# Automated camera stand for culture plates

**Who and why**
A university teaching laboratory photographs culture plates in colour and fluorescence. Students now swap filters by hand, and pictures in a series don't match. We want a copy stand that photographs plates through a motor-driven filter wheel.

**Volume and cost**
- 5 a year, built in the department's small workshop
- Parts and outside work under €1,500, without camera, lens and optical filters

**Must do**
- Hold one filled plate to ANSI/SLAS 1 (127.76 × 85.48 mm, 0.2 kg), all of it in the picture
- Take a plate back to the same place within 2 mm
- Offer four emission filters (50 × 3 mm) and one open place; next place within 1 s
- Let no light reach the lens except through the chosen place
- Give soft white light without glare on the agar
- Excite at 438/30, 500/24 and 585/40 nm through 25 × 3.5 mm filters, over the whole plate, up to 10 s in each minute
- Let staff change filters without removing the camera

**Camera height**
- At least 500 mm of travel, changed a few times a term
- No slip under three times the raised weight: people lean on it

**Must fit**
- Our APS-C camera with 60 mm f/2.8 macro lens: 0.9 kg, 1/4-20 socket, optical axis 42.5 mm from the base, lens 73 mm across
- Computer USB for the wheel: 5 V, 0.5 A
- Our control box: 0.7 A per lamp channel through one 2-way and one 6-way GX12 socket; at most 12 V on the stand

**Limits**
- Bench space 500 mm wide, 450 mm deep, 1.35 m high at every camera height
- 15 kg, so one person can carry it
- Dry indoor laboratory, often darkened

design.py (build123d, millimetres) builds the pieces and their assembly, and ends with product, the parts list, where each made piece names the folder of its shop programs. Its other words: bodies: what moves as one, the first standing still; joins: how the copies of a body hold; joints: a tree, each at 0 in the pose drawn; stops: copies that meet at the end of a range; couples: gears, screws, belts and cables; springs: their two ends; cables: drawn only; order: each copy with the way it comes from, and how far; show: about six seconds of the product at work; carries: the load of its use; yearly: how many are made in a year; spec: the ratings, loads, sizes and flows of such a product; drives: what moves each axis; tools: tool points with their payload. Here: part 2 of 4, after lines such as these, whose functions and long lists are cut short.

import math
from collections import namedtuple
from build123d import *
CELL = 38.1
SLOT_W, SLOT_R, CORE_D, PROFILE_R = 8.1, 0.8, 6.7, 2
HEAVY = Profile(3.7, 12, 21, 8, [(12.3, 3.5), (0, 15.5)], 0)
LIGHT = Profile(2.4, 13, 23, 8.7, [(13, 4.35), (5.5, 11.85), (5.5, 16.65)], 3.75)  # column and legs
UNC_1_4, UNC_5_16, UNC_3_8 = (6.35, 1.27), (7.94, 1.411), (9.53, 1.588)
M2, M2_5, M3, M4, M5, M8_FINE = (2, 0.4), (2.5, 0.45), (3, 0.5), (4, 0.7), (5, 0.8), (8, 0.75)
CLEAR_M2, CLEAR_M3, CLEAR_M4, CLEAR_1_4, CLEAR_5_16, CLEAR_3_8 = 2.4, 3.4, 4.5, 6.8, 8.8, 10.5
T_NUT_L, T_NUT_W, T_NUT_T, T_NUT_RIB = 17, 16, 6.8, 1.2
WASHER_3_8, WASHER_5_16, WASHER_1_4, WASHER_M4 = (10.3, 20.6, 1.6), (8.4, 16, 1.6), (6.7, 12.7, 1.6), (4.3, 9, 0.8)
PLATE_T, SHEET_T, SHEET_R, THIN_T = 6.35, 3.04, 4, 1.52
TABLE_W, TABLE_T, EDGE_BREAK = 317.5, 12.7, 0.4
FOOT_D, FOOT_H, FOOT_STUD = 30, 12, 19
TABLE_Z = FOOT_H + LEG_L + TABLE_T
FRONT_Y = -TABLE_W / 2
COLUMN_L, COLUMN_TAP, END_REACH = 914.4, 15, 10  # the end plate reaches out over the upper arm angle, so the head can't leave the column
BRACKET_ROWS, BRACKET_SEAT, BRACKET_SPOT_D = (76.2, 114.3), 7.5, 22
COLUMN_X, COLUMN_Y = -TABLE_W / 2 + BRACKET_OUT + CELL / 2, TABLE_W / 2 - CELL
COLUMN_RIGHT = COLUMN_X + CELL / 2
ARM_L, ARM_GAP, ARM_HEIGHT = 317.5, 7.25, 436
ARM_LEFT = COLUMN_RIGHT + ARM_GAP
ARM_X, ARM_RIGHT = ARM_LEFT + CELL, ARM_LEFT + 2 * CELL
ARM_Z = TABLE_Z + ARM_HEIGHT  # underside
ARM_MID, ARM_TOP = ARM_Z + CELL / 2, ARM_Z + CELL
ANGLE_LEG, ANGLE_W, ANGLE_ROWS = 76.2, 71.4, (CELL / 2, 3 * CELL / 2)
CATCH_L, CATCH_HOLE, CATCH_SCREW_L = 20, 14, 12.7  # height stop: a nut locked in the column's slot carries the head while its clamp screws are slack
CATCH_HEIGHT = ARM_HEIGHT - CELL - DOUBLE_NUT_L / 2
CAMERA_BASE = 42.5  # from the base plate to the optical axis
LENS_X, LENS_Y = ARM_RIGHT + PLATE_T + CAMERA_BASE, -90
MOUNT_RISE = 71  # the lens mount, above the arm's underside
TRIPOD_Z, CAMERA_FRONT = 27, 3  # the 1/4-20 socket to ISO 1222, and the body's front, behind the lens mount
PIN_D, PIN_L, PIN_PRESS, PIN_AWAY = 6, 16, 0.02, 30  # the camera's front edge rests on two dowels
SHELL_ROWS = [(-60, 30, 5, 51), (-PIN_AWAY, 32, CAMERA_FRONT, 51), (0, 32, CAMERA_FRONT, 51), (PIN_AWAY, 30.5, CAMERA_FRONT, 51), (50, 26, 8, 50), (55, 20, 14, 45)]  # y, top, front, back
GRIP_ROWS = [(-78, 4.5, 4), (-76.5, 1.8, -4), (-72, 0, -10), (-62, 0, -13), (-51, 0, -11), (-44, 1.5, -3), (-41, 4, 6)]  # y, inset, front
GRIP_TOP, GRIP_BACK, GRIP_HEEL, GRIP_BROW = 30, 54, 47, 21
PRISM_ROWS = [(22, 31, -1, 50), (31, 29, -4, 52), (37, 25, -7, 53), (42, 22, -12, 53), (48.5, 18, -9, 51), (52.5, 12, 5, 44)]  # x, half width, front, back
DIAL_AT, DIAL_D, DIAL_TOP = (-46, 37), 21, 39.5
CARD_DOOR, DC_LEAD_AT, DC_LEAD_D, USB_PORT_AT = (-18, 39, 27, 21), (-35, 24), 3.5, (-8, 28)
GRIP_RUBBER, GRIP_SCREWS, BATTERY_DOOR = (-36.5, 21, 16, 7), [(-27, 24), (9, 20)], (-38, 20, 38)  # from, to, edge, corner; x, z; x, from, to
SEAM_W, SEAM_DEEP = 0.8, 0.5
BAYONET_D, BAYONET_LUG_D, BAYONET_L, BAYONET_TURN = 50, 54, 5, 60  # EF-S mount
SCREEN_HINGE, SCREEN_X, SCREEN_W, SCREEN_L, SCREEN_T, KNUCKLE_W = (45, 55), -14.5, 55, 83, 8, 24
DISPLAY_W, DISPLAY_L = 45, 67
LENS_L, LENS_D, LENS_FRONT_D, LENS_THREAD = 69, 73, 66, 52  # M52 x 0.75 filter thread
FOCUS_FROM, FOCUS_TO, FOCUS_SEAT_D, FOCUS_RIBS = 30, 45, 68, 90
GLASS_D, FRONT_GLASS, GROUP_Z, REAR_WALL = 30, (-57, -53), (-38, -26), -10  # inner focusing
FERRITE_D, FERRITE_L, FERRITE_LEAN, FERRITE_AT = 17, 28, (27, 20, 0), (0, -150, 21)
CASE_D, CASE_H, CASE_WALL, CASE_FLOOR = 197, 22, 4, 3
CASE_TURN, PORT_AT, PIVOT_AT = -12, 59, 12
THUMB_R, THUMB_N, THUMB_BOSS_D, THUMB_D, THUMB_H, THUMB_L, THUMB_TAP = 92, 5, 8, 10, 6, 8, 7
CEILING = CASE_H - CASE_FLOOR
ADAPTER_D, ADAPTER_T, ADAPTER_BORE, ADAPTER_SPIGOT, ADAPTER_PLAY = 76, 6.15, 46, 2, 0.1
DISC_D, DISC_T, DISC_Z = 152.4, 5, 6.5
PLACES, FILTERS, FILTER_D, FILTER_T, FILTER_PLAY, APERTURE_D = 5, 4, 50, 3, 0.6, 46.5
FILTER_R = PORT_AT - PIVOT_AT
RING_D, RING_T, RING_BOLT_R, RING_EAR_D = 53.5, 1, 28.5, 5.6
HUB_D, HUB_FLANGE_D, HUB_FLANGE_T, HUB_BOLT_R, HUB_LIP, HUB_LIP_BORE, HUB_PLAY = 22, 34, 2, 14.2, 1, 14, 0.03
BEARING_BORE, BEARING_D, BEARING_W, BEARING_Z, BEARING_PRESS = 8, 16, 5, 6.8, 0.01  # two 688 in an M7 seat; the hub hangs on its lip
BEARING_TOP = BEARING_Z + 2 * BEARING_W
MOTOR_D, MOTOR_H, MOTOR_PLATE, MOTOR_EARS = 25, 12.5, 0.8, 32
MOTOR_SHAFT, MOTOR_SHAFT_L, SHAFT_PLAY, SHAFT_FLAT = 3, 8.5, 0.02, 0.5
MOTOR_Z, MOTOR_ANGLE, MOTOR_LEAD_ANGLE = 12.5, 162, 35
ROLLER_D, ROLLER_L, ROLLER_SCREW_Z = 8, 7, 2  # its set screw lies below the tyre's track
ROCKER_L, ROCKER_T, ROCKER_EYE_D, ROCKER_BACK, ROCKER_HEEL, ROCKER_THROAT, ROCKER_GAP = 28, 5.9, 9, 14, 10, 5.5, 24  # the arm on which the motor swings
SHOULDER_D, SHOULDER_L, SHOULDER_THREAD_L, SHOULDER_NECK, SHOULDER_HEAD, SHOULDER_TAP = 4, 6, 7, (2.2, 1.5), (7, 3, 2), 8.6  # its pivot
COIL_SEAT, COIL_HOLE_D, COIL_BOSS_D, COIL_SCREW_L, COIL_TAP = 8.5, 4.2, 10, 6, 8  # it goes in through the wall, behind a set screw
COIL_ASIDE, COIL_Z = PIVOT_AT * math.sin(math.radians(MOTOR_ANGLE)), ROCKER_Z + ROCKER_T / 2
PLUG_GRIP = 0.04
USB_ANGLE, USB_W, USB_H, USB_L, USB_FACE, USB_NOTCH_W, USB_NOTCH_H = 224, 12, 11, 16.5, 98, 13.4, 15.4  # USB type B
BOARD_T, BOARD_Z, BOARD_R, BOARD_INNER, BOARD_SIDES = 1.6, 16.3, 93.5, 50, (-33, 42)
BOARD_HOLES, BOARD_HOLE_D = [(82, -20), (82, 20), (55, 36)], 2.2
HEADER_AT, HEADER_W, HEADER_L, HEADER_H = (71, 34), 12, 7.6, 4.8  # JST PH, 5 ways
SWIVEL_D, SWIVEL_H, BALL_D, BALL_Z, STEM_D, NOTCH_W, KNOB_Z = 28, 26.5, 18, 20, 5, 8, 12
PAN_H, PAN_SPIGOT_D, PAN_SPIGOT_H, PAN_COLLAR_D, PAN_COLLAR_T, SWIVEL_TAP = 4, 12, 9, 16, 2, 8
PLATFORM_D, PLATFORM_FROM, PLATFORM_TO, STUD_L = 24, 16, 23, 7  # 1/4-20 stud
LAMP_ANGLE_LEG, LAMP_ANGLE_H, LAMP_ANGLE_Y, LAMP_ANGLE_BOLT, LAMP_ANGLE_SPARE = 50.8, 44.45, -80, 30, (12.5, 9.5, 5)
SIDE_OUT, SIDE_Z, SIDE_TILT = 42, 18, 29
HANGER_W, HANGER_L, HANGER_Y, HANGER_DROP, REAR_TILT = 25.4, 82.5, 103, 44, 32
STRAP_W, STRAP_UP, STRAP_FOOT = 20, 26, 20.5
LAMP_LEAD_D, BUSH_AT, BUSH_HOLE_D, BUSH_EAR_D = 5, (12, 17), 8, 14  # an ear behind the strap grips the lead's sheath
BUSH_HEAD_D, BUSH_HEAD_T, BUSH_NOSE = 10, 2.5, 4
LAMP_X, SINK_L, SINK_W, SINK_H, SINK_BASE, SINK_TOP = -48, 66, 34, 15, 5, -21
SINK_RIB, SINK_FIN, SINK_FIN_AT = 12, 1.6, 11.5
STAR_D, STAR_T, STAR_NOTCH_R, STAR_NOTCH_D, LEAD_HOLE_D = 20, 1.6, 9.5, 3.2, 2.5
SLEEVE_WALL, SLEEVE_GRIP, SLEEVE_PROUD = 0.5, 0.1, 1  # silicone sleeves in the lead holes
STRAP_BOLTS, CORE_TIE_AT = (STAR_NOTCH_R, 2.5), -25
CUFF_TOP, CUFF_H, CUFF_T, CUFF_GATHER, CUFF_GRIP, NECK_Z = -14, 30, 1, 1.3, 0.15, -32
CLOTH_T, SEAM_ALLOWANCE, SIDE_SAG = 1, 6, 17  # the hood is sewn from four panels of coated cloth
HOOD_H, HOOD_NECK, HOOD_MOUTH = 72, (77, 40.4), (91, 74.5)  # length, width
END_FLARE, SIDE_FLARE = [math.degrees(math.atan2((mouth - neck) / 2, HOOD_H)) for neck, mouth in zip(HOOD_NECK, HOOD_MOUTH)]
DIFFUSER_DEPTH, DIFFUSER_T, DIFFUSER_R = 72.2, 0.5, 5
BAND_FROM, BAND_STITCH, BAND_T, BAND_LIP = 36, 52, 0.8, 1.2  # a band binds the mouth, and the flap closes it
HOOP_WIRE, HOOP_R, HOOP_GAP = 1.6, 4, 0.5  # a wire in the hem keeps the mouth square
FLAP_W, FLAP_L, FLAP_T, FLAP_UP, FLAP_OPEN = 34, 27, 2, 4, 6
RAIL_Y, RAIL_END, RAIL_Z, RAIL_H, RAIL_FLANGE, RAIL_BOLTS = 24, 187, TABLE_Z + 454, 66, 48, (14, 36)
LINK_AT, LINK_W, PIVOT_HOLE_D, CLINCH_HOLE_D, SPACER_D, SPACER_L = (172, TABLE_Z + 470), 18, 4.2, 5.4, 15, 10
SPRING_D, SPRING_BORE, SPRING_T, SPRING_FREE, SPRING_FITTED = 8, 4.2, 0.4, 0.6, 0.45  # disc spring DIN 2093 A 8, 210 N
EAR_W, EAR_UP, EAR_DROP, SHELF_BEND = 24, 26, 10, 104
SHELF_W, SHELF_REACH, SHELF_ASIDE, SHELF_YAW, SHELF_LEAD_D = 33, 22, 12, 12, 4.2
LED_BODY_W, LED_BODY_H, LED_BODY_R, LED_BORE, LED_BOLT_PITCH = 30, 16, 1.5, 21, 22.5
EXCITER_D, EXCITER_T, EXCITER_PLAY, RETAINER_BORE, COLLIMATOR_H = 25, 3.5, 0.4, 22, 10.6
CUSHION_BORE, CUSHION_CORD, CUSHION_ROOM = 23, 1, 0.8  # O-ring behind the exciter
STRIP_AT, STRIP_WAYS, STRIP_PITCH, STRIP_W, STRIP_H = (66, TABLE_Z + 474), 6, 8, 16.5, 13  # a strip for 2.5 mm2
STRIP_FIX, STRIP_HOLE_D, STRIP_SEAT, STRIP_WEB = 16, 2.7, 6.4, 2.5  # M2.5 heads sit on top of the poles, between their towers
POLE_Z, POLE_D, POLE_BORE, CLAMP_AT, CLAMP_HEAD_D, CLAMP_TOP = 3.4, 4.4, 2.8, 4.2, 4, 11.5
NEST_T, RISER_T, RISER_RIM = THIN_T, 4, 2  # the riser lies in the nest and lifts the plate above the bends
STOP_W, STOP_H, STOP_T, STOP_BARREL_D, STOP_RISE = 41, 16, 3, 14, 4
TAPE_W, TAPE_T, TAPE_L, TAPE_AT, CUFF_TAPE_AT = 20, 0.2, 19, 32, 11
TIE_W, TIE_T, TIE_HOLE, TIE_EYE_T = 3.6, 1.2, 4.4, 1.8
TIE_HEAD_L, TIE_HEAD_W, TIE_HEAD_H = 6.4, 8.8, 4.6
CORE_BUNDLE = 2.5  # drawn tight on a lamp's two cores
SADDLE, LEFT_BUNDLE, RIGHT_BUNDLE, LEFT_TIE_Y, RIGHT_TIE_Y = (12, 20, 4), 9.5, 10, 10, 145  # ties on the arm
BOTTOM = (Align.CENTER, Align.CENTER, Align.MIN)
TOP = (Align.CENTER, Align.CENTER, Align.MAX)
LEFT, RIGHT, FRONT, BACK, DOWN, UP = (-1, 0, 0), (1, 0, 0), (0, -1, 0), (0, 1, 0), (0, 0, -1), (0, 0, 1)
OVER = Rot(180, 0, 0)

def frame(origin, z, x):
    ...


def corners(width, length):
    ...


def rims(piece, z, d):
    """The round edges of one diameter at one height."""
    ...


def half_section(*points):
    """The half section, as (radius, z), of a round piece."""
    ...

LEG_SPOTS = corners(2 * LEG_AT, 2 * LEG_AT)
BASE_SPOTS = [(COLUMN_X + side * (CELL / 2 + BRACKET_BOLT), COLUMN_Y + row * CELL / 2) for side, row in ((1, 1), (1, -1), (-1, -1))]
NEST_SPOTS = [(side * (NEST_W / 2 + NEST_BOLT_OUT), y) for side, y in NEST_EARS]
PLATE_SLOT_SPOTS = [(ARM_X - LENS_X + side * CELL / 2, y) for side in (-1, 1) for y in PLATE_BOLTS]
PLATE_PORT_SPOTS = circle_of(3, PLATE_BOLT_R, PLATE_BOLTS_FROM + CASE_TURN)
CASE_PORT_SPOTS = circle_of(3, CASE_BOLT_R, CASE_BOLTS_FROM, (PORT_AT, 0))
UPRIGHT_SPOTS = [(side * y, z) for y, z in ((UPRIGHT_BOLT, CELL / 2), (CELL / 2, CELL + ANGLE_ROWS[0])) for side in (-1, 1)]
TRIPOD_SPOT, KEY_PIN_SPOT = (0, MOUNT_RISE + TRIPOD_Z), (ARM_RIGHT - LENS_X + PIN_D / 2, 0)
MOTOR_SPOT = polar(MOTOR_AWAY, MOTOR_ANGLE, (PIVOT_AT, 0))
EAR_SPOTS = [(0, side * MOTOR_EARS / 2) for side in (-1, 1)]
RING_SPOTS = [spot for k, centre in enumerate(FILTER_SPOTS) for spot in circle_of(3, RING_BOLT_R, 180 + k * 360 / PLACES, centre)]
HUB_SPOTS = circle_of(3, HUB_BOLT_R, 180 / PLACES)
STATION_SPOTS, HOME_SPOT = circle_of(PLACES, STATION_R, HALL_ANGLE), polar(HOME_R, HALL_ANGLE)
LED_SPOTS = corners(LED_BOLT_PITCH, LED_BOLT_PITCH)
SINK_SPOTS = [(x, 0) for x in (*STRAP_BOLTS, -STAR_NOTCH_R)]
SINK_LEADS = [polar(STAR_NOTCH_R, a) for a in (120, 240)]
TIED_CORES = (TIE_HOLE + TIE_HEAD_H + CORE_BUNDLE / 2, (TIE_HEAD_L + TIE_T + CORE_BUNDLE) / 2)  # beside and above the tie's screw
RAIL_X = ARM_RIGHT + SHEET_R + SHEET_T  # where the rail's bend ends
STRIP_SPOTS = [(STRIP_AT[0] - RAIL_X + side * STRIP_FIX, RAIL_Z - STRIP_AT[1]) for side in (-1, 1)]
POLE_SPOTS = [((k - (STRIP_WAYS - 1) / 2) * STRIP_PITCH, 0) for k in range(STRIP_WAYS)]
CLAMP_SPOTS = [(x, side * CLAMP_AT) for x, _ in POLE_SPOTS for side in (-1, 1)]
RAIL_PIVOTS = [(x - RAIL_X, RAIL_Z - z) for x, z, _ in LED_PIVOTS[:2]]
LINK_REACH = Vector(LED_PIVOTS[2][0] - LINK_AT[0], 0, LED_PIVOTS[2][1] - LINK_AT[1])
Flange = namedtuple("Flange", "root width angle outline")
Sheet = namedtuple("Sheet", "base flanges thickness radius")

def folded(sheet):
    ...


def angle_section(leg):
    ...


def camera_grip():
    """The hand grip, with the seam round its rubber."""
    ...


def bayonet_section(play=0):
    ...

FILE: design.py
def make_camera_body():
    side, (door_x, door_z, door_w, door_h) = GRIP_ROWS[0][0], CARD_DOOR
    with BuildPart() as camera:
        for y, top, front, back in SHELL_ROWS:
            with BuildSketch(Plane.XZ.offset(-y)), Locations((-CAMERA_BASE - 2, front)):
                RectangleRounded(top + CAMERA_BASE + 2, back - front, 8, align=Align.MIN)
        loft()
        add(camera_grip())
        for x, half, front, back in PRISM_ROWS:
            with BuildSketch(Plane.YZ.offset(x)), Locations((0, front)):
                RectangleRounded(2 * half, back - front, 7, align=(Align.CENTER, Align.MIN))
        loft()
        Cone(LENS_D / 2, LENS_D / 2 + 4, 9, align=BOTTOM)
        split(bisect_by=Plane.YZ.offset(-CAMERA_BASE))
        Cylinder(LENS_D / 2 - 0.8, LENS_L, align=TOP, mode=Mode.SUBTRACT)
        # Lens mount: three notches lead into a groove
        extrude(Rot(0, 0, BAYONET_TURN) * bayonet_section(0.1), BAYONET_L + 0.1, mode=Mode.SUBTRACT)
        with Locations((0, 0, BAYONET_L / 2)):
            Cylinder(BAYONET_LUG_D / 2 + 0.2, BAYONET_L, align=BOTTOM, mode=Mode.SUBTRACT)
        # Top: mode dial, main dial, shutter button, hot shoe, strap lug
        with BuildSketch(Plane.YZ.offset(GRIP_TOP - 4)), Locations(DIAL_AT):
            Circle(DIAL_D / 2)
            with PolarLocations(DIAL_D / 2, 24):
                Rectangle(1, 1, mode=Mode.SUBTRACT)
        extrude(amount=DIAL_TOP - GRIP_TOP + 4)
        with Locations(frame((GRIP_TOP - 5, -60, 13), UP, RIGHT)):
            Cylinder(8, 4)
        with Locations(frame((GRIP_TOP - 6, -62, -1), (0.9, 0, -0.4), BACK)):
            Cylinder(5, 7)
        with Locations((PRISM_ROWS[-1][0] - 2, 0, 36)):
            Box(8, 21, 19)
        with Locations((PRISM_ROWS[-1][0] + 1.5, 0, 38)):
            Box(2, 17, 19, mode=Mode.SUBTRACT)
        with BuildSketch(Plane.XZ.offset(-side - 3)), Locations((GRIP_TOP - 2, 33)):
            SlotOverall(15, 7, rotation=90)
            SlotOverall(11, 3, rotation=90, mode=Mode.SUBTRACT)
        extrude(amount=2)
        # Grip side: card door with its finger groove and nubs, battery door, screws and the notch of the supply lead
        with BuildSketch(Plane.XZ.offset(-side)):
            with Locations((door_x, door_z)):
                Rectangle(door_w, door_h)
                Rectangle(door_w - 1, door_h - 1, mode=Mode.SUBTRACT)
            with Locations((door_x, door_z - door_h / 2)):
                Rectangle(door_w, 2.2)
            with Locations(*GRIP_SCREWS):
                Circle(1.7)
                Circle(1.3, mode=Mode.SUBTRACT)
                with PolarLocations(0, 2, angular_range=180):
                    Rectangle(1.6, 0.4)
            with Locations(DC_LEAD_AT):
                RectangleRounded(5, 5.5, 1)
            with Locations(BATTERY_DOOR[:2]):
                Rectangle(SEAM_W, BATTERY_DOOR[2] - BATTERY_DOOR[1], align=(Align.CENTER, Align.MIN))
        extrude(amount=0.8, both=True, mode=Mode.SUBTRACT)
        with BuildSketch(Plane.XZ.offset(-side)), Locations((door_x, door_z - 4)), GridLocations(3.5, 3.5, 5, 2):
            Circle(0.7)
        extrude(amount=0.4, both=True)
        # Back: eyecup, buttons and the screen's hinge
        with BuildSketch(Plane.XY.offset(SHELL_ROWS[0][3] - 6)), Locations((33, 0)):
            RectangleRounded(24, 36, 7)
            RectangleRounded(13, 18, 3, mode=Mode.SUBTRACT)
        extrude(amount=11)
        with Locations((-15, -58, GRIP_HEEL)):
            Cylinder(11, 7, align=BOTTOM)
        with Locations(*[(x, y, GRIP_HEEL) for x, y in ((4, -52), (21, -60), (21, -68))]):
            Cylinder(3, 8.5, align=BOTTOM)
        with BuildSketch(Plane.YZ.offset(SCREEN_X)), Locations(SCREEN_HINGE):
            Circle(SCREEN_T / 2 - 0.2)
            Rectangle(SCREEN_T - 0.4, 9, align=(Align.CENTER, Align.MAX))
        extrude(amount=SCREEN_W / 2 - 6, both=True)
        with Locations((SCREEN_X, SCREEN_HINGE[0], SCREEN_HINGE[1] - SCREEN_T / 2)):
            Box(KNUCKLE_W + 0.2, SCREEN_T + 2, SCREEN_T, align=BOTTOM, mode=Mode.SUBTRACT)
        with Locations(frame((SCREEN_X, *SCREEN_HINGE), RIGHT, BACK)):
            Cylinder(2, KNUCKLE_W + 2)
        # Base: tripod socket; far end: USB port
        with Locations(frame((-CAMERA_BASE, 0, TRIPOD_Z), LEFT, UP)):
            Hole(UNC_1_4[0] / 2, 6.5)
        with Locations((USB_PORT_AT[0], SHELL_ROWS[-1][0], USB_PORT_AT[1])):
            Box(7, 12, 3.2, mode=Mode.SUBTRACT)
    return camera.part


def make_camera_screen():
    with BuildPart() as screen:
        with BuildSketch(Plane.XZ), Locations((0, SCREEN_T / 2 + 0.2)):
            RectangleRounded(SCREEN_W, SCREEN_L - SCREEN_T / 2, 3, align=(Align.CENTER, Align.MIN))
        extrude(amount=SCREEN_T / 2, both=True)
        fillet(screen.faces().filter_by(Axis.Y).edges(), 1.2)
        with BuildSketch(Plane.YZ):
            Circle(SCREEN_T / 2 - 0.2)
            Rectangle(SCREEN_T - 3, SCREEN_T, align=(Align.CENTER, Align.MIN))
            Circle(2.03, mode=Mode.SUBTRACT)
        extrude(amount=KNUCKLE_W / 2, both=True)
        add(make_camera_display(), mode=Mode.SUBTRACT)
    return screen.part


def make_camera_display():
    with BuildPart() as display:
        with Locations((-1, -SCREEN_T / 2, SCREEN_L - 4.5)):
            Box(DISPLAY_W, 1, DISPLAY_L, align=(Align.CENTER, Align.MIN, Align.MAX))
    return display.part


def make_lens_barrel():
    rim, seat, front, thread = LENS_D / 2, FOCUS_SEAT_D / 2, LENS_FRONT_D / 2, LENS_THREAD / 2
    with BuildPart() as lens:
        revolve(half_section((0, 0), (0, REAR_WALL), (GLASS_D / 2, REAR_WALL), (GLASS_D / 2, FRONT_GLASS[0]), (thread, 4 - LENS_L), (thread, -LENS_L), (front, -LENS_L), (front, 3.5 - LENS_L), (front + 1, 4 - LENS_L),
                             (front + 1, 6.5 - LENS_L), (rim - 0.6, 9.5 - LENS_L), (rim - 0.6, -FOCUS_TO - 7), (rim - 1.2, -FOCUS_TO - 6), (rim, -FOCUS_TO - 5), (rim, -FOCUS_TO), (seat, -FOCUS_TO),
                             (seat, -FOCUS_FROM), (rim - 1, -FOCUS_FROM), (rim - 1.2, -11), (rim - 3, -7), (rim - 3, 0)), Axis.Z)
        with BuildSketch(Plane.XZ), Locations((front, 2 - LENS_L), (front + 1, 5.2 - LENS_L), (rim - 0.6, -FOCUS_TO - 9), (rim - 3, -3)):  # seams between its rings
            Rectangle(2 * SEAM_DEEP, SEAM_W)
        revolve(axis=Axis.Z, mode=Mode.SUBTRACT)
        Cylinder(BAYONET_D / 2, BAYONET_L, align=BOTTOM)
        extrude(Pos(0, 0, BAYONET_L / 2) * bayonet_section(), BAYONET_L / 2)
    return lens.part


def make_focus_ring():
    with BuildPart() as ring:
        with BuildSketch(Plane.XY.offset(0.1 - FOCUS_TO)):
            Circle(LENS_D / 2)
            with PolarLocations(LENS_D / 2, FOCUS_RIBS):
                Rectangle(1, 0.9, mode=Mode.SUBTRACT)
            Circle(FOCUS_SEAT_D / 2 + 0.04, mode=Mode.SUBTRACT)
        extrude(amount=FOCUS_TO - FOCUS_FROM - 0.2)
    return ring.part


def make_camera_plug():
    with BuildPart() as plug:
        Box(7 + PLUG_GRIP, 6, 3.2 + PLUG_GRIP, align=(Align.CENTER, Align.MAX, Align.CENTER))
        with BuildSketch(Plane.XZ):
            RectangleRounded(10.5, 7.5, 2)
        extrude(amount=-20)
    return plug.part


def make_ferrite():
    with BuildPart() as ferrite:
        with BuildSketch(Plane.XY.offset(-FERRITE_L / 2)):
            RectangleRounded(FERRITE_D, FERRITE_D, 6)
        extrude(amount=FERRITE_L)
        fillet(ferrite.faces().filter_by(Axis.Z).edges(), 3)
        with Locations((0, -FERRITE_D / 2, 7), (0, -FERRITE_D / 2, -7)):
            Box(8, 2, 3)  # catches
        Hole(DC_LEAD_D / 2)
    return ferrite.part


# White lamps
def make_lamp_angle():
    with BuildPart() as angle:
        extrude(angle_section(LAMP_ANGLE_LEG), LAMP_ANGLE_H)
        with Locations(frame((0, 0, 0), BACK, UP)):
            with Locations((PLATE_T + CELL / 2, LAMP_ANGLE_BOLT)):
                Hole(CLEAR_5_16 / 2)
        with Locations(Plane.YZ):
            with Locations((SIDE_OUT, SIDE_Z)):
                Hole(CLEAR_1_4 / 2)
            with Locations(LAMP_ANGLE_SPARE[:2]):
                Hole(LAMP_ANGLE_SPARE[2] / 2)
    return angle.part


def hanger_outline():
    with BuildSketch() as outline:
        with Locations((0, CELL / 2)):
            RectangleRounded(HANGER_W, HANGER_L, 6, align=(Align.CENTER, Align.MAX))
        Circle(CLEAR_5_16 / 2, mode=Mode.SUBTRACT)
        with Locations((0, -HANGER_DROP)):
            Circle(CLEAR_1_4 / 2, mode=Mode.SUBTRACT)
    return outline.sketch


def make_lamp_hanger():
    with BuildPart() as hanger:
        extrude(hanger_outline(), PLATE_T)
    return hanger.part


def make_swivel_base():
    with BuildPart() as base:
        Cylinder(SWIVEL_D / 2, PAN_H, align=BOTTOM)
        chamfer(base.edges().filter_by(GeomType.CIRCLE), EDGE_BREAK)
        Cylinder(PAN_SPIGOT_D / 2, PAN_SPIGOT_H, align=BOTTOM)
        with Locations((0, 0, PAN_SPIGOT_H)):
            Cylinder(PAN_COLLAR_D / 2, PAN_COLLAR_T, align=TOP)
        Cylinder(UNC_1_4[0] / 2, SWIVEL_TAP, align=BOTTOM, mode=Mode.SUBTRACT)
    return base.part


def make_swivel_body():
    with BuildPart() as body:
        with Locations((0, 0, PAN_H)):
            Cylinder(SWIVEL_D / 2, SWIVEL_H - PAN_H, align=BOTTOM)
        fillet(body.edges().sort_by(Axis.Z)[-1], 3)
        Cylinder(PAN_SPIGOT_D / 2 + 0.02, PAN_SPIGOT_H, align=BOTTOM, mode=Mode.SUBTRACT)
        with Locations((0, 0, PAN_SPIGOT_H - PAN_COLLAR_T)):
            Cylinder(PAN_COLLAR_D / 2 + 0.2, PAN_COLLAR_T + 0.2, align=BOTTOM, mode=Mode.SUBTRACT)
        with Locations((0, 0, BALL_Z)):
            Sphere(BALL_D / 2 + 0.02, mode=Mode.SUBTRACT)
        with Locations((0, 0, BALL_Z + 3)):
            Cone(BALL_D / 2 - 2, BALL_D / 2 - 1, SWIVEL_H - BALL_Z, align=BOTTOM, mode=Mode.SUBTRACT)
        with BuildSketch(Plane.YZ), Locations((0, BALL_Z - NOTCH_W / 2)):
            SlotOverall(SWIVEL_H, NOTCH_W, rotation=90, align=(Align.MIN, Align.CENTER))
        extrude(amount=-SWIVEL_D, mode=Mode.SUBTRACT)
        with Locations(frame((SWIVEL_D / 2, 0, KNOB_Z), RIGHT, UP)):
            Hole(M4[0] / 2, 7)
    return body.part


def make_swivel_knob():
    with BuildPart() as knob:
        with BuildSketch(Plane.XY.offset(4)):
            Circle(5.5)
            SlotOverall(17, 6)
        extrude(amount=11)
        fillet(knob.edges().group_by(Axis.Z)[-1], 1)
        with Locations((0, 0, -7)):
            Cylinder(M4[0] / 2, 12, align=BOTTOM)
    return knob.part


def make_swivel_ball():
    with BuildPart() as ball:
        Sphere(BALL_D / 2, rotation=(0, 90, 0))
        with Locations(frame((0, 0, 0), LEFT, UP)):
            Cylinder(STEM_D / 2, PLATFORM_FROM, align=BOTTOM)
            with Locations((0, 0, PLATFORM_FROM)):
                Cylinder(UNC_1_4[0] / 2, PLATFORM_TO - PLATFORM_FROM + STUD_L, align=BOTTOM)
    return ball.part


def make_swivel_platform():
    with BuildPart() as platform:
        Cylinder(PLATFORM_D / 2, PLATFORM_TO - PLATFORM_FROM, align=TOP)
        chamfer(platform.edges().filter_by(GeomType.CIRCLE), EDGE_BREAK)
        Hole(UNC_1_4[0] / 2)
    return platform.part


def strap_sheet():
    drop = -SINK_TOP - SHEET_R - SHEET_T
    with BuildSketch() as upright:
        with Locations((0, -drop)):
            Rectangle(STRAP_W, STRAP_UP + drop, align=(Align.CENTER, Align.MIN))
        fillet(upright.vertices().group_by(Axis.Y)[-1], 3)
        with Locations((-BUSH_AT[0], BUSH_AT[1])):
            Circle(BUSH_EAR_D / 2)
            Rectangle(BUSH_AT[0], BUSH_EAR_D, align=(Align.MIN, Align.CENTER))
            Circle(BUSH_HOLE_D / 2, mode=Mode.SUBTRACT)
    with BuildSketch() as foot:
        Rectangle(STRAP_FOOT, STRAP_W, align=(Align.MIN, Align.CENTER))
        with Locations(*[(-LAMP_X - x - PLATFORM_TO - SHEET_R - SHEET_T, 0) for x in STRAP_BOLTS]):
            Circle(CLEAR_M3 / 2, mode=Mode.SUBTRACT)
    return Sheet(upright.sketch, [Flange(Location((0, -drop), -90), STRAP_W, 90, foot.sketch)], SHEET_T, SHEET_R)


def make_lamp_strap():
    with BuildPart() as strap:
        add(folded(strap_sheet()))
        Hole(UNC_1_4[0] / 2)
    return strap.part


def make_lead_bush():
    """Two hinged halves that grip the sheath and snap behind the strap."""
    bore, neck, head, catch = LAMP_LEAD_D / 2, BUSH_HOLE_D / 2 - 0.1, BUSH_HEAD_D / 2, -SHEET_T - 0.1
    with BuildPart() as bush:
        revolve(half_section((bore, BUSH_HEAD_T), (bore, catch - BUSH_NOSE), (neck - 0.6, catch - BUSH_NOSE), (neck + 0.5, catch), (neck, catch), (neck, 0), (head, 0), (head, BUSH_HEAD_T)), Axis.Z)
        fillet(rims(bush, BUSH_HEAD_T, BUSH_HEAD_D), 0.8)
        Box(BUSH_HEAD_D, 1, BUSH_NOSE - catch, align=TOP, mode=Mode.SUBTRACT)
    return bush.part


def heat_sink_section():
    with BuildSketch() as section:
        Rectangle(SINK_W, SINK_BASE, align=(Align.CENTER, Align.MIN))
        Rectangle(SINK_RIB, SINK_H, align=(Align.CENTER, Align.MIN))
        with Locations(*[(side * y, 0) for side in (-1, 1) for y in (SINK_FIN_AT, (SINK_W - SINK_FIN) / 2)]):
            Rectangle(SINK_FIN, SINK_H, align=(Align.CENTER, Align.MIN))
        fillet(section.vertices(), 0.5)
    return section.sketch


def make_lamp_heat_sink():
    with BuildPart() as sink:
        extrude(Plane.YZ * heat_sink_section(), SINK_L / 2, both=True)
        with Locations(*SINK_SPOTS):
            Hole(M3[0] / 2)
        with Locations(*SINK_LEADS):
            Hole(LEAD_HOLE_D / 2)
        with Locations((CORE_TIE_AT, 0)):
            Hole(M4[0] / 2)
    return sink.part


def make_led_star():
    with BuildPart() as star:
        with BuildSketch():
            RegularPolygon(STAR_D / 2 + 0.8, 6)
            Circle(STAR_D / 2, mode=Mode.INTERSECT)
            with PolarLocations(STAR_NOTCH_R, 6):
                Circle(STAR_NOTCH_D / 2, mode=Mode.SUBTRACT)
        extrude(amount=-STAR_T)
        with Locations((0, 0, -STAR_T)):
            Sphere(1.5, arc_size2=0, align=TOP)
    return star.part


def make_softbox_cuff():
    length, width = SINK_L - CUFF_GRIP, SINK_W - CUFF_GRIP
    with BuildPart() as cuff:
        with BuildSketch():
            RectangleRounded(length + 2 * CUFF_T, width + 2 * CUFF_T, CUFF_T)
            with GridLocations(length / 14, width + 2 * CUFF_T, 14, 2):
                Circle(CUFF_GATHER)
            with GridLocations(length + 2 * CUFF_T, width / 7, 2, 7):
                Circle(CUFF_GATHER)
            Rectangle(length, width, mode=Mode.SUBTRACT)
        extrude(amount=-CUFF_H)
    return cuff.part


def hood_size(depth, grow=0):
    """The hood's length and width at a depth below its neck."""
    return [neck + (mouth - neck) * depth / HOOD_H + 2 * grow for neck, mouth in zip(HOOD_NECK, HOOD_MOUTH)]


def hood_panel(neck, mouth, flare):
    """A panel in the flat: y runs from the neck down to the mouth."""
    slope = HOOD_H / math.cos(math.radians(flare))
    with BuildSketch() as panel:
        Polygon((-neck / 2, 0), (neck / 2, 0), (mouth / 2, slope), (-mouth / 2, slope), align=None)
    return panel.sketch


def softbox_side_sheet():
    """A broad panel, whose seam allowances fold over the end panels."""
    fold = math.acos(math.sin(math.radians(SIDE_FLARE)) * math.sin(math.radians(END_FLARE)))
    spread, slope = (HOOD_MOUTH[0] - HOOD_NECK[0]) / 2, HOOD_H / math.cos(math.radians(SIDE_FLARE))
    seam, skew = math.hypot(spread, slope), math.degrees(math.atan2(spread, slope))
    neck = HOOD_NECK[0] - 4 * CLOTH_T * math.tan(fold / 2) * seam / slope
    with BuildSketch() as allowance:
        Polygon((0, -seam / 2), (SEAM_ALLOWANCE, (SEAM_ALLOWANCE - seam) / 2), (SEAM_ALLOWANCE, (seam - SEAM_ALLOWANCE) / 2), (0, seam / 2), align=None)
    folds = [Flange(Location((side * (neck + spread) / 2, slope / 2), turn), seam, math.degrees(fold), allowance.sketch) for side, turn in ((1, -skew), (-1, 180 + skew))]
    return Sheet(hood_panel(neck, neck + 2 * spread, SIDE_FLARE), folds, CLOTH_T, CLOTH_T)


def make_softbox_side():
    return folded(softbox_side_sheet())


def softbox_end_outline():
    return hood_panel(HOOD_NECK[1] - 5 * CLOTH_T, HOOD_MOUTH[1] - 5 * CLOTH_T, END_FLARE)


def make_softbox_end():
    with BuildPart() as end:
        extrude(softbox_end_outline(), CLOTH_T)
    return end.part


def hoop_size():
    """On the wire's centre line: it lies against the end panels and the broad ones."""
    length, width = hood_size(DIFFUSER_DEPTH - HOOP_WIRE / 2)
    return length - (4 * CLOTH_T + HOOP_WIRE) / math.cos(math.radians(END_FLARE)), width - (2 * CLOTH_T + HOOP_WIRE) / math.cos(math.radians(SIDE_FLARE))


def make_softbox_hoop():
    length, width = hoop_size()
    with BuildPart() as hoop:
        with BuildLine() as path:
            FilletPolyline((length / 2, HOOP_GAP / 2), *corners(length, width), (length / 2, -HOOP_GAP / 2), radius=HOOP_R)
        with BuildSketch(Plane((length / 2, HOOP_GAP / 2, 0), z_dir=BACK)):
            Circle(HOOP_WIRE / 2)
        sweep(path=path.line)
    return hoop.part


def hood_block(top, bottom, grow):
    with BuildPart() as block:
        for depth in (top, bottom):
            with BuildSketch(Plane.XY.offset(-depth)):
                RectangleRounded(*hood_size(depth, grow), 1.8 * CLOTH_T + grow)
        loft()
    return block.part


def make_softbox_band():
    lip = DIFFUSER_DEPTH + DIFFUSER_T
    with BuildPart() as band:
        add(hood_block(BAND_FROM, lip + BAND_T, BAND_T))
        with Locations((0, 0, -BAND_STITCH)):  # the row of stitches
            Box(*hood_size(HOOD_H, BAND_T), SEAM_W, align=TOP, mode=Mode.SUBTRACT)
        add(hood_block(BAND_STITCH, BAND_STITCH + SEAM_W, BAND_T / 2))
        add(hood_block(BAND_FROM, lip, 0), mode=Mode.SUBTRACT)
        with BuildSketch(Plane.XY.offset(-lip)):
            RectangleRounded(*hood_size(lip, -BAND_LIP), DIFFUSER_R)
        extrude(amount=-BAND_T, mode=Mode.SUBTRACT)
        Box(HOOD_MOUTH[0], SEAM_W, 2 * HOOD_H, align=(Align.MAX, Align.CENTER, Align.MAX), mode=Mode.SUBTRACT)  # its ends meet under the flap
    return band.part


def diffuser_outline():
    with BuildSketch() as outline:
        RectangleRounded(*hood_size(DIFFUSER_DEPTH, -CLOTH_T / 4), DIFFUSER_R)
    return outline.sketch


def make_softbox_diffuser():
    with BuildPart() as diffuser:
        extrude(diffuser_outline(), DIFFUSER_T)
    return diffuser.part


def flap_outline():
    with BuildSketch() as outline:
        RectangleRounded(FLAP_W, FLAP_L, 3, align=(Align.CENTER, Align.MIN))
    return outline.sketch


def make_softbox_flap():
    with BuildPart() as flap:
        extrude(flap_outline(), FLAP_T)
    return flap.part


# Fluorescence lamps
def rail_sheet():
    with BuildSketch() as face:
        Rectangle(RAIL_END - RAIL_X, RAIL_H, align=(Align.MIN, Align.CENTER))
        fillet(face.vertices().group_by(Axis.X)[-1], 2)
        with Locations((LINK_AT[0] - RAIL_X, RAIL_Z - LINK_AT[1])):
            Circle(CLEAR_5_16 / 2, mode=Mode.SUBTRACT)
    with BuildSketch() as flange:
        Rectangle(RAIL_FLANGE, RAIL_H, align=(Align.MIN, Align.CENTER))
        fillet(flange.vertices().group_by(Axis.X)[-1], 2)
        with Locations(*[(x, ARM_MID - RAIL_Z) for x in RAIL_BOLTS]):
            Circle(CLEAR_5_16 / 2, mode=Mode.SUBTRACT)
    return Sheet(face.sketch, [Flange(Location((0, 0), 180), RAIL_H, 90, flange.sketch)], SHEET_T, SHEET_R)


def make_led_rail():
    with BuildPart() as rail:
        add(folded(rail_sheet()))
        with Locations(*RAIL_PIVOTS):
            Hole(PIVOT_HOLE_D / 2)
        with Locations(*STRIP_SPOTS):
            Hole(M2_5[0] / 2)
    return rail.part


def link_outline():
    with BuildSketch() as outline:
        with Locations((LINK_REACH.length / 2, 0)):
            SlotCenterToCenter(LINK_REACH.length, LINK_W)
        Circle(CLEAR_5_16 / 2, mode=Mode.SUBTRACT)
    return outline.sketch


def make_rail_link():
    with BuildPart() as link:
        extrude(link_outline(), SHEET_T)
        with Locations((LINK_REACH.length, 0)):
            Hole(PIVOT_HOLE_D / 2)
    return link.part


SHELF_ROOT = Location((0, -EAR_DROP), -90)
SHELF_CENTRE = Location((SHELF_REACH, SHELF_ASIDE), 90 + SHELF_YAW)


def led_bracket_sheet():
    with BuildSketch() as ear:
        with Locations((0, -EAR_DROP)):
            Rectangle(EAR_W, EAR_DROP + EAR_UP, align=(Align.CENTER, Align.MIN))
        fillet(ear.vertices().group_by(Axis.Y)[-1], 2)
    with BuildSketch() as shelf:
        Rectangle(SHELF_REACH / 2, EAR_W, align=(Align.MIN, Align.CENTER))
        with Locations(SHELF_CENTRE):
            RectangleRounded(SHELF_W, SHELF_W, 1)
            with Locations(*LED_SPOTS[::2]):
                Circle(CLEAR_M4 / 2, mode=Mode.SUBTRACT)
            with Locations((-STAR_NOTCH_R, 0), (STAR_NOTCH_R, 0)):
                Circle(SHELF_LEAD_D / 2, mode=Mode.SUBTRACT)
    return Sheet(ear.sketch, [Flange(SHELF_ROOT, EAR_W, SHELF_BEND, shelf.sketch)], SHEET_T, SHEET_R)


def make_led_bracket():
    with BuildPart() as bracket:
        add(folded(led_bracket_sheet()))
        with Locations((0, 0, SHEET_T)):
            Hole(CLINCH_HOLE_D / 2, SHEET_T)
    return bracket.part


def led_body_outline():
    with BuildSketch() as outline:
        RectangleRounded(LED_BODY_W, LED_BODY_W, LED_BODY_R)
    return outline.sketch


def make_led_body():
    with BuildPart() as body:
        extrude(led_body_outline(), -LED_BODY_H)
        with Locations(Pos(0, 0, -LED_BODY_H) * OVER):
            CounterBoreHole(LED_BORE / 2, (EXCITER_D + EXCITER_PLAY) / 2, EXCITER_T + CUSHION_ROOM)
        with Locations(*LED_SPOTS):
            Hole(M4[0] / 2)
        chamfer(rims(body, -LED_BODY_H, EXCITER_D + EXCITER_PLAY), EDGE_BREAK)
    return body.part


def retainer_outline():
    with BuildSketch() as outline:
        add(led_body_outline())
        Circle(RETAINER_BORE / 2, mode=Mode.SUBTRACT)
        with Locations(*LED_SPOTS):
            Circle(CLEAR_M4 / 2, mode=Mode.SUBTRACT)
    return outline.sketch


def make_filter_retainer():
    with BuildPart() as retainer:
        extrude(retainer_outline(), THIN_T)
    return retainer.part


def make_collimator():
    with BuildPart() as collimator:
        revolve(half_section((0, -3), (0, -COLLIMATOR_H), (STAR_D / 2, -COLLIMATOR_H), (STAR_D / 2, 1.5 - COLLIMATOR_H), (4, 0), (2.2, 0), (2, -3)), Axis.Z)
    return collimator.part


def make_terminal_strip():
    with BuildPart() as strip:
        Box(STRIP_WAYS * STRIP_PITCH - 3, STRIP_HOLE_D + 2.4, STRIP_WEB, align=BOTTOM)
        with Locations(*POLE_SPOTS):
            Box(STRIP_PITCH - 1, STRIP_W, STRIP_SEAT, align=BOTTOM)
        with Locations(*CLAMP_SPOTS):
            Cylinder(CLAMP_HEAD_D / 2 + 1.05, STRIP_H, align=BOTTOM)
        with GridLocations(STRIP_PITCH, 0, STRIP_WAYS - 1, 1):
            Hole(STRIP_HOLE_D / 2)
        with Locations(*[frame((x, 0, POLE_Z), BACK, RIGHT) for x, _ in POLE_SPOTS]):
            Hole(POLE_D / 2 + 0.03)
        with Locations((0, 0, STRIP_H)), Locations(*CLAMP_SPOTS):
            CounterBoreHole(M2_5[0] / 2 + 0.5, CLAMP_HEAD_D / 2 + 0.25, STRIP_H - POLE_Z - POLE_D / 2, STRIP_H - POLE_Z)
    return strip.part


def make_strip_poles():
    with BuildPart() as poles:
        with Locations(*[frame((x, 0, POLE_Z), BACK, RIGHT) for x, _ in POLE_SPOTS]):
            Cylinder(POLE_D / 2, STRIP_W - 4)
            Hole(POLE_BORE / 2)
        with Locations((0, 0, POLE_Z)), Locations(*CLAMP_SPOTS):
            Cylinder(M2_5[0] / 2 + 0.03, POLE_D, align=BOTTOM, mode=Mode.SUBTRACT)
    return poles.part


def make_strip_clamps():
    with BuildPart() as clamps:
        with Locations((0, 0, CLAMP_TOP)), Locations(*CLAMP_SPOTS):
            Cylinder(M2_5[0] / 2, CLAMP_TOP - POLE_Z - POLE_BORE / 2, align=TOP)
            Cylinder(CLAMP_HEAD_D / 2, 0.7 * M2_5[0], align=TOP)
            Box(CLAMP_HEAD_D + 1, 0.8, 1.8, mode=Mode.SUBTRACT)
    return clamps.part


# Standard parts
def make_cap_screw(thread, length, head):
    with BuildPart() as screw:
        Cylinder(head[0] / 2, head[1], align=BOTTOM)
        chamfer(screw.edges().sort_by(Axis.Z)[-1], head[1] / 10)
        Cylinder(thread[0] / 2, length, align=TOP)
        chamfer(screw.edges().sort_by(Axis.Z)[0], thread[1] / 2)
        with BuildSketch(Plane.XY.offset(head[1])):
            RegularPolygon(head[2] / 2, 6, major_radius=False)
        extrude(amount=-0.55 * head[1], mode=Mode.SUBTRACT)
    return screw.part


def make_button_screw(thread, length, head, flanged=False):
    rim, crown = head[0] / 2, 0.8 * head[2]
    dome = 0.8 * rim if flanged else rim
    with BuildPart() as screw:
        with BuildSketch(Plane.XZ):
            with BuildLine():
                Polyline((crown, head[1]), (0, head[1]), (0, -length), (thread[0] / 2 - thread[1] / 2, -length), (thread[0] / 2, thread[1] / 2 - length), (thread[0] / 2, 0), (rim, 0), (rim, head[1] / 5))
                if flanged:
                    Line((rim, head[1] / 5), (dome, head[1] / 5))
                RadiusArc((dome, head[1] / 5), (crown, head[1]), -1.2 * dome)
            make_face()
        revolve(axis=Axis.Z)
        with BuildSketch(Plane.XY.offset(head[1])):
            RegularPolygon(head[2] / 2, 6, major_radius=False)
        extrude(amount=-0.6 * head[1], mode=Mode.SUBTRACT)
    return screw.part


def make_countersunk_screw(length):
    with BuildPart() as screw:
        revolve(half_section((0, 0), (0, -length), (1.2, -length), (1.5, 0.3 - length), (1.5, -1.86), (3.36, 0)), Axis.Z)
        with BuildSketch():
            RegularPolygon(1, 6, major_radius=False)
        extrude(amount=-1.3, mode=Mode.SUBTRACT)
    return screw.part


def make_pan_screw(length):
    with BuildPart() as screw:
        Cylinder(2, 1.6, align=BOTTOM)
        fillet(screw.edges().sort_by(Axis.Z)[-1], 0.8)
        Cylinder(M2[0] / 2, length, align=TOP)
        with Locations((0, 0, 1.6)), PolarLocations(0, 2, angular_range=180):
            Box(2, 0.45, 1.9, mode=Mode.SUBTRACT)
    return screw.part


def make_set_screw(thread, length, key):
    with BuildPart() as screw:
        Cylinder(thread[0] / 2, length, align=TOP)
        chamfer(screw.edges().sort_by(Axis.Z)[0], 0.12 * thread[0])
        with BuildSketch():
            RegularPolygon(key / 2, 6, major_radius=False)
        extrude(amount=-0.39 * length, mode=Mode.SUBTRACT)
    return screw.part


def make_shoulder_screw():
    with BuildPart() as screw:
        with Locations((0, 0, SHOULDER_L)):
            add(make_cap_screw(M3, SHOULDER_L + SHOULDER_THREAD_L, SHOULDER_HEAD))
        Cylinder((SHOULDER_D - SHAFT_PLAY) / 2, SHOULDER_L, align=BOTTOM)
        with BuildSketch():
            Circle(SHOULDER_D / 2)
            Circle(SHOULDER_NECK[0] / 2, mode=Mode.SUBTRACT)
        extrude(amount=-SHOULDER_NECK[1], mode=Mode.SUBTRACT)
    return screw.part


def make_dowel():
    with BuildPart() as pin:
        Cylinder(PIN_D / 2, PIN_L, align=BOTTOM)
        chamfer(pin.edges().filter_by(GeomType.CIRCLE), PIN_D / 10)
    return pin.part


def make_thumb_screw():
    with BuildPart() as screw:
        with BuildSketch():
            Circle(THUMB_D / 2)
            with PolarLocations(THUMB_D / 2, 20):
                Rectangle(0.6, 0.6, mode=Mode.SUBTRACT)
        extrude(amount=THUMB_H)
        Cylinder(M3[0] / 2, THUMB_L, align=TOP)
    return screw.part


def t_nut_section():
    bevel = T_NUT_T / 2
    half = [(SLOT_W / 2 - 0.1, T_NUT_RIB), (SLOT_W / 2 - 0.1, 0), (T_NUT_W / 2, 0), (T_NUT_W / 2, bevel - T_NUT_T), (T_NUT_W / 2 - bevel, -T_NUT_T)]
    with BuildSketch(Plane.YZ) as section:
        Polygon(*[(-y, z) for y, z in half], *reversed(half), align=None)
    return section.sketch


def make_t_nut(holes=1):
    with BuildPart() as nut:
        extrude(t_nut_section(), (T_NUT_L + (holes - 1) * CELL) / 2, both=True)
        with GridLocations(CELL, 0, holes, 1):
            Box(UNC_5_16[0] + 1, T_NUT_W, 2 * T_NUT_RIB, align=BOTTOM, mode=Mode.SUBTRACT)
            Hole(UNC_5_16[0] / 2)
    return nut.part


def make_height_stop():
    with BuildPart() as nut:
        extrude(t_nut_section(), CATCH_L, dir=LEFT)
        with Locations((-CATCH_HOLE, 0)):
            Box(UNC_1_4[0] + 1, T_NUT_W, 2 * T_NUT_RIB, align=BOTTOM, mode=Mode.SUBTRACT)
            Hole(UNC_1_4[0] / 2)
    return nut.part


def make_hex_nut(bore, flats, height):
    with BuildPart() as nut:
        with BuildSketch():
            RegularPolygon(flats / 2, 6, major_radius=False)
            Circle(bore / 2, mode=Mode.SUBTRACT)
        extrude(amount=height)
    return nut.part


def make_lock_nut():
    with BuildPart() as nut:
        add(make_hex_nut(8, 13, 6.8))
        with Locations((0, 0, 6.8)):
            Cone(6.1, 5.2, 2.4, align=BOTTOM)
        Hole(4)
    return nut.part


def make_ring(bore, outside, height):
    """A washer, spacer, bearing ring or plain disc."""
    with BuildPart() as ring:
        Cylinder(outside / 2, height, align=BOTTOM)
        if bore:
            Hole(bore / 2)
    return ring.part


def make_sleeve(hole, depth):
    return make_ring(hole - 2 * SLEEVE_WALL, hole + SLEEVE_GRIP, depth + SLEEVE_PROUD)


def make_clinch_nut():
    with BuildPart() as nut:
        Cylinder(3.95, 2, align=BOTTOM)
        Cylinder(CLINCH_HOLE_D / 2, 0.9, align=TOP)
        Hole(M4[0] / 2)
    return nut.part


def make_disc_spring():
    with BuildPart() as spring:
        revolve(half_section((SPRING_D / 2, 0), (SPRING_D / 2, SPRING_T), (SPRING_BORE / 2, SPRING_FREE), (SPRING_BORE / 2, SPRING_FREE - SPRING_T)), Axis.Z)
    return spring.part


def make_o_ring(bore, cord):
    with BuildPart() as ring:
        Torus((bore + cord) / 2, cord / 2)
    return ring.part


def make_foot_stud():
    with BuildPart() as stud:
        Cylinder(UNC_5_16[0] / 2, FOOT_STUD, align=BOTTOM)
        Cylinder(FOOT_D / 2 - 1, 2, align=TOP)
    return stud.part


def make_foot_pad():
    with BuildPart() as pad:
        Cone(FOOT_D / 2 - 2, FOOT_D / 2, FOOT_H, align=TOP)
        fillet(pad.edges().sort_by(Axis.Z)[0], 2)
        add(make_foot_stud(), mode=Mode.SUBTRACT)
    return pad.part


def make_slot_clip():
    """A nylon cable tie holder that snaps into a slot."""
    with BuildPart() as clip:
        with Locations((0, 0, -HEAVY.lip)):
            Box(10, SLOT_W + 0.8, 6, align=TOP)
            Box(10, SLOT_W, HEAVY.lip / 2, align=BOTTOM)
    return clip.part


def make_slot_tie(bundle):
    """A holder in a slot that runs along x, with its tie drawn round a bundle."""
    with BuildPart() as tie:
        add(make_slot_clip())
        with Locations((0, 0, -HEAVY.lip)):
            Box(10, SLOT_W - 0.2, HEAVY.lip, align=BOTTOM)
        Box(*SADDLE, align=BOTTOM)
        with BuildSketch(Plane.YZ), Locations((0, SADDLE[2] + bundle / 2)):
            Circle(bundle / 2 + TIE_T)
            Circle(bundle / 2, mode=Mode.SUBTRACT)
        extrude(amount=TIE_W / 2, both=True)
    return tie.part


def make_core_tie():
    """A cable tie with a screw eye; the bundle runs along y."""
    r = CORE_BUNDLE / 2
    with BuildPart() as tie:
        with Locations((-r - TIE_T / 2, 0, -r - TIE_HEAD_H / 2)):
            Box(TIE_HEAD_L, TIE_HEAD_W, TIE_HEAD_H)
            fillet(tie.edges().filter_by(Axis.Z), TIE_HEAD_L / 5)
            fillet(tie.faces().sort_by(Axis.Z)[0].edges(), TIE_T / 3)
            Box(TIE_T * 2, TIE_W + 0.6, TIE_HEAD_H, mode=Mode.SUBTRACT)  # the slot for the tail
            Box(TIE_T, TIE_W, TIE_HEAD_H)  # the tail, cut flush
        with BuildSketch(Plane.XZ):
            Circle(r + TIE_T)
            Rectangle(r + TIE_T, r + TIE_T, align=Align.MAX)
            Circle(r, mode=Mode.SUBTRACT)
            Rectangle(r, r, align=Align.MAX, mode=Mode.SUBTRACT)
        extrude(amount=TIE_W / 2, both=True)
        with BuildSketch(Plane((-TIED_CORES[1], 0, -TIED_CORES[0]), BACK, RIGHT)):
            Circle(TIE_HOLE)
            Rectangle(1.4 * TIE_HOLE, TIE_HOLE + 1, align=(Align.CENTER, Align.MIN))
            Circle(TIE_HOLE / 2, mode=Mode.SUBTRACT)
        extrude(amount=TIE_EYE_T)
    return tie.part

def make_usb_a_plug():
    with BuildPart() as plug:
        with BuildSketch(Plane.YZ):
            RectangleRounded(16, 8, 2)
        extrude(amount=28)
        with Locations((28, 0, 0)):
            Box(12, 12, 4.5, align=(Align.MIN, Align.CENTER, Align.CENTER))
        with Locations((40, 0, 0.9)):
            Box(18, 11.4, 2, mode=Mode.SUBTRACT)
    return plug.part


def make_dc_plug():
    with BuildPart() as plug:
        revolve(half_section((0, 0), (3, 0), (5, 10), (5, 28), (2.75, 28), (2.75, 38), (1.05, 38), (1.05, 29), (0, 29)), Axis.Z)
    return plug.part


def make_round_plug(ways):
    with BuildPart() as plug:
        revolve(half_section((0, 0), (4.5, 0), (4.5, 8), (6.5, 11), (6.5, 22), (7.5, 22), (7.5, 30.5), (4.65, 30.5), (4.65, 34), (0, 34)), Axis.Z)
        with Locations((0, 0, 3.5)):
            Box(5, 13, 5)  # cable clamp
        with Locations((0, 4.6, 32)):
            Box(1.8, 1, 4)  # key
        with Locations((0, 0, 34)), PolarLocations(2.7, ways):
            Hole(0.55, 8)
    return plug.part


# Places: frame and head
TABLE = Pos(0, 0, TABLE_Z)
LEGS = [Pos(x, y, FOOT_H) for x, y in LEG_SPOTS]
COLUMN = Pos(COLUMN_X, COLUMN_Y, TABLE_Z) * Rot(0, 0, 90)
END_PLATE = Pos(COLUMN_X, COLUMN_Y, TABLE_Z + COLUMN_L)
BRACKETS = [Pos(COLUMN_X, COLUMN_Y, TABLE_Z) * Rot(0, 0, turn) * Pos(CELL / 2, 0, 0) for turn in (0, 180)]
BASE_SEATS = [Pos(x, y, TABLE_Z + BRACKET_SEAT) for x, y in BASE_SPOTS]
LEG_SEAT = Pos(*LEG_SPOTS[1], TABLE_Z + BRACKET_SEAT)  # the rear left leg's screw passes through the bracket
LEG_SCREWS = [LEG_SEAT * Pos(0, 0, WASHER_5_16[2]) if k == 1 else Pos(x, y, TABLE_Z) for k, (x, y) in enumerate(LEG_SPOTS)]
NEST = Pos(LENS_X, LENS_Y, TABLE_Z)  # centred on the optical axis
RISER = NEST * Pos(0, 0, NEST_T)
NEST_SEATS = [RISER * Pos(x, y, RISER_T) for x, y in NEST_SPOTS]
CATCH = frame((COLUMN_RIGHT, COLUMN_Y + CELL / 2, TABLE_Z + CATCH_HEIGHT), RIGHT, UP)
CATCH_SCREW = CATCH * Pos(-CATCH_HOLE, 0, CATCH_SCREW_L - LIGHT.deep)
ARM = frame((ARM_X, FRONT_Y, ARM_MID), BACK, RIGHT)
ARM_ANGLES = [Pos(COLUMN_RIGHT, COLUMN_Y, ARM_Z) * OVER, Pos(COLUMN_RIGHT, COLUMN_Y, ARM_TOP)]
CAMERA_ANGLE = Pos(ARM_RIGHT, LENS_Y, ARM_TOP) * Rot(0, 0, 180)
HEAD_PLATE = Pos(LENS_X, LENS_Y, ARM_Z - PLATE_T)
UPRIGHT = frame((ARM_RIGHT, LENS_Y, ARM_Z), RIGHT, BACK)
CAMERA = Pos(LENS_X, LENS_Y, ARM_Z + MOUNT_RISE)
SCREEN = CAMERA * Pos(SCREEN_X, *SCREEN_HINGE)
CAMERA_PLUG = CAMERA * Pos(USB_PORT_AT[0], SHELL_ROWS[-1][0], USB_PORT_AT[1])
CAMERA_SEAT = UPRIGHT * Pos(*TRIPOD_SPOT, -PLATE_T) * OVER
FERRITE = Pos(0, 0, ARM_TOP) * Pos(FERRITE_AT) * Rot(*FERRITE_LEAN)
SLOT_CLIPS = [frame((ARM_X + side * CELL / 2, FRONT_Y + 5, ARM_TOP), UP, BACK) for side in (-1, 1)]
LEFT_TIE, RIGHT_TIE = frame((ARM_X - CELL / 2, LEFT_TIE_Y, ARM_TOP), UP, BACK), frame((ARM_RIGHT, RIGHT_TIE_Y, ARM_MID), RIGHT, BACK)

# Places of slot screws: on the profile's face, z out of it, x along the slot
FOOT_BOLTS = [p * frame((0, side * CELL / 2, z), RIGHT, UP) for p in BRACKETS for z in BRACKET_ROWS for side in (-1, 1)]
COLUMN_BOLTS = [p * frame((0, side * CELL / 2, z), RIGHT, UP) for p in ARM_ANGLES for z in ANGLE_ROWS for side in (-1, 1)]
UNDER_BOLTS, OVER_BOLTS = [[p * frame((ARM_GAP + x, side * CELL / 2, 0), UP, BACK) for x in ANGLE_ROWS for side in (-1, 1)] for p in ARM_ANGLES]
CAMERA_ANGLE_BOLTS = [CAMERA_ANGLE * frame((x, side * CELL / 2, 0), UP, BACK) for x in ANGLE_ROWS for side in (-1, 1)]
HEAD_PLATE_BOLTS = [HEAD_PLATE * frame((x, y, PLATE_T), DOWN, BACK) for x, y in PLATE_SLOT_SPOTS]
UPRIGHT_BOLTS = [UPRIGHT * Pos(x, y, 0) for x, y in UPRIGHT_SPOTS[:2]]
SIDE_BOLTS = [frame((ARM_LEFT, LAMP_ANGLE_Y + LAMP_ANGLE_BOLT, ARM_MID), LEFT, BACK)]
HANGER_BOLTS = [frame((ARM_RIGHT, HANGER_Y, ARM_MID), RIGHT, BACK)]
RAIL_SLOT_BOLTS = [frame((ARM_RIGHT, RAIL_Y + SHEET_R + SHEET_T + y, ARM_MID), RIGHT, BACK) for y in RAIL_BOLTS]
ARM_BOLTS = UNDER_BOLTS + OVER_BOLTS + CAMERA_ANGLE_BOLTS + HEAD_PLATE_BOLTS + UPRIGHT_BOLTS + SIDE_BOLTS + HANGER_BOLTS
END_BOLTS = [END_PLATE * Pos(0, side * CELL / 2, 0) for side in (-1, 1)]  # in the column's tapped end
PLATE_BOLT_PLACES = FOOT_BOLTS + COLUMN_BOLTS + ARM_BOLTS + END_BOLTS
T_NUTS = ARM_BOLTS + RAIL_SLOT_BOLTS
FOOT_NUTS, HEAD_NUTS = [[p * frame((0, side * CELL / 2, sum(rows) / 2), RIGHT, UP) for p in places for side in (-1, 1)] for places, rows in ((BRACKETS, BRACKET_ROWS), (ARM_ANGLES, ANGLE_ROWS))]
COLUMN_NUTS = FOOT_NUTS + HEAD_NUTS
THROUGH_BOLTS = [UPRIGHT * Pos(x, y, PLATE_T) for x, y in UPRIGHT_SPOTS[2:]]

# Places: filter wheel
ADAPTER = HEAD_PLATE * Pos(0, 0, -ADAPTER_T) * Rot(0, 0, CASE_TURN)
CASE = ADAPTER * Pos(-PORT_AT, 0, -CASE_H)
PIVOT = CASE * Pos(PIVOT_AT, 0, 0)
DISC = PIVOT * Pos(0, 0, DISC_Z)
FILTER_PLACES = [DISC * Rot(0, 0, k * 360 / PLACES) * Pos(FILTER_R, 0, 0) for k in range(FILTERS)]  # the last place stays open, for white light
BEARINGS = [PIVOT * Pos(0, 0, BEARING_TOP - k * BEARING_W) for k in (1, 2)]
MOTOR = CASE * Pos(*MOTOR_SPOT, MOTOR_Z) * Rot(0, 0, MOTOR_ANGLE)
ROCKER = MOTOR * Pos(0, 0, -ROCKER_T)
ROCKER_SCREW = ROCKER * Pos(0, -ROCKER_L, SHOULDER_L) * OVER
COIL = ROCKER * frame((COIL_SEAT, COIL_ASIDE, ROCKER_T / 2), RIGHT, UP)
ROLLER = MOTOR * Pos(0, 0, -MOTOR_SHAFT_L)
ROLLER_SCREW = ROLLER * frame((ROLLER_D / 2, 0, ROLLER_SCREW_Z), RIGHT, UP)
BOARD = CASE * Rot(0, 0, USB_ANGLE) * Pos(0, 0, BOARD_Z) * OVER
USB_SOCKET = BOARD * Pos(USB_FACE, 0, BOARD_T)
USB_PLUG = USB_SOCKET * Pos(0, 0, USB_H / 2)
HEADER = BOARD * Pos(*HEADER_AT, BOARD_T)
HALLS_AT = [(BOARD.inverse() * DISC * Pos(spot)).position for spot in (STATION_SPOTS[0], HOME_SPOT)]
RING_SCREWS = [DISC * Pos(x, y, -RING_T) * OVER for x, y in RING_SPOTS[:3 * FILTERS]]
HUB_SCREWS = [DISC * Pos(x, y, DISC_T + HUB_FLANGE_T) for x, y in HUB_SPOTS]
MOTOR_SCREWS = [MOTOR * Pos(x, y, MOTOR_PLATE) for x, y in EAR_SPOTS]
BOARD_SCREWS = [BOARD * Pos(x, y, BOARD_T) for x, y in BOARD_HOLES]
PAN_SCREWS = RING_SCREWS + HUB_SCREWS + MOTOR_SCREWS + BOARD_SCREWS
CASE_SCREWS = [CASE * Pos(x, y, CEILING) * OVER for x, y in CASE_PORT_SPOTS]
COVER_SCREWS = [PIVOT * OVER]
SUNK_SCREWS = CASE_SCREWS + COVER_SCREWS
WHEEL_SCREWS = [HEAD_PLATE * Pos(x, y, PLATE_T) for x, y in PLATE_PORT_SPOTS]

# Places: white lamps
LAMP_ANGLE = Pos(ARM_LEFT, LAMP_ANGLE_Y, ARM_Z - PLATE_T) * Rot(0, 0, 90)
SIDE_AT = (ARM_LEFT - SIDE_OUT, LAMP_ANGLE_Y, ARM_Z - PLATE_T + SIDE_Z)
SWIVELS = [frame(SIDE_AT, FRONT, RIGHT) * Rot(0, 0, SIDE_TILT), frame((ARM_RIGHT + PLATE_T, HANGER_Y, ARM_MID - HANGER_DROP), RIGHT, DOWN)]
BALLS = [(p * Pos(0, 0, BALL_Z)).position for p in SWIVELS]
LAMPS = [Pos(BALLS[0]) * Rot(0, -SIDE_TILT, 0), Pos(BALLS[1]) * Rot(0, 0, 180) * Rot(REAR_TILT, 0, 0)]
SINKS = [p * Pos(LAMP_X, 0, SINK_TOP - SINK_H) for p in LAMPS]
HOODS = [p * Pos(LAMP_X, 0, NECK_Z) * Rot(0, sag, 0) for p, sag in zip(LAMPS, (SIDE_SAG, 0))]  # the side hood sags on its cuff
HOOD_SIDES = [p * Rot(0, 0, turn) * Pos(0, -HOOD_NECK[1] / 2) * Rot(-90 - SIDE_FLARE, 0, 0) for p in HOODS for turn in (0, 180)]
HOOD_ENDS = [p * Rot(0, 0, turn) * Pos(0, -HOOD_NECK[0] / 2) * Rot(-90 - END_FLARE, 0, 0) * Pos(0, 0, CLOTH_T) for p in HOODS for turn in (90, 270)]
FLAP = frame((-HOOD_MOUTH[0] / 2 - BAND_T, 0, -HOOD_H), LEFT, FRONT) * Rot(-END_FLARE, 0, 0) * Pos(0, FLAP_UP, 0) * Rot(FLAP_OPEN, 0, 0)
CUFF_TAPE = LAMPS[1] * Pos(LAMP_X + CUFF_TAPE_AT, (SINK_W - CUFF_GRIP) / 2 + CUFF_T + CUFF_GATHER, NECK_Z + TAPE_L) * Rot(0, 0, 180)
TAPES = [Pos(LENS_X + side * TAPE_AT, FRONT_Y, TABLE_Z + STOP_RISE) for side in (-1, 1)] + [CUFF_TAPE]
STRAP_SCREWS = [p * Pos(x, 0, SINK_H + SHEET_T) for p in SINKS for x in STRAP_BOLTS]
STAR_SCREWS = [p * Pos(side * STAR_NOTCH_R, 0, -STAR_T) * OVER for p in SINKS for side in (-1, 1)]
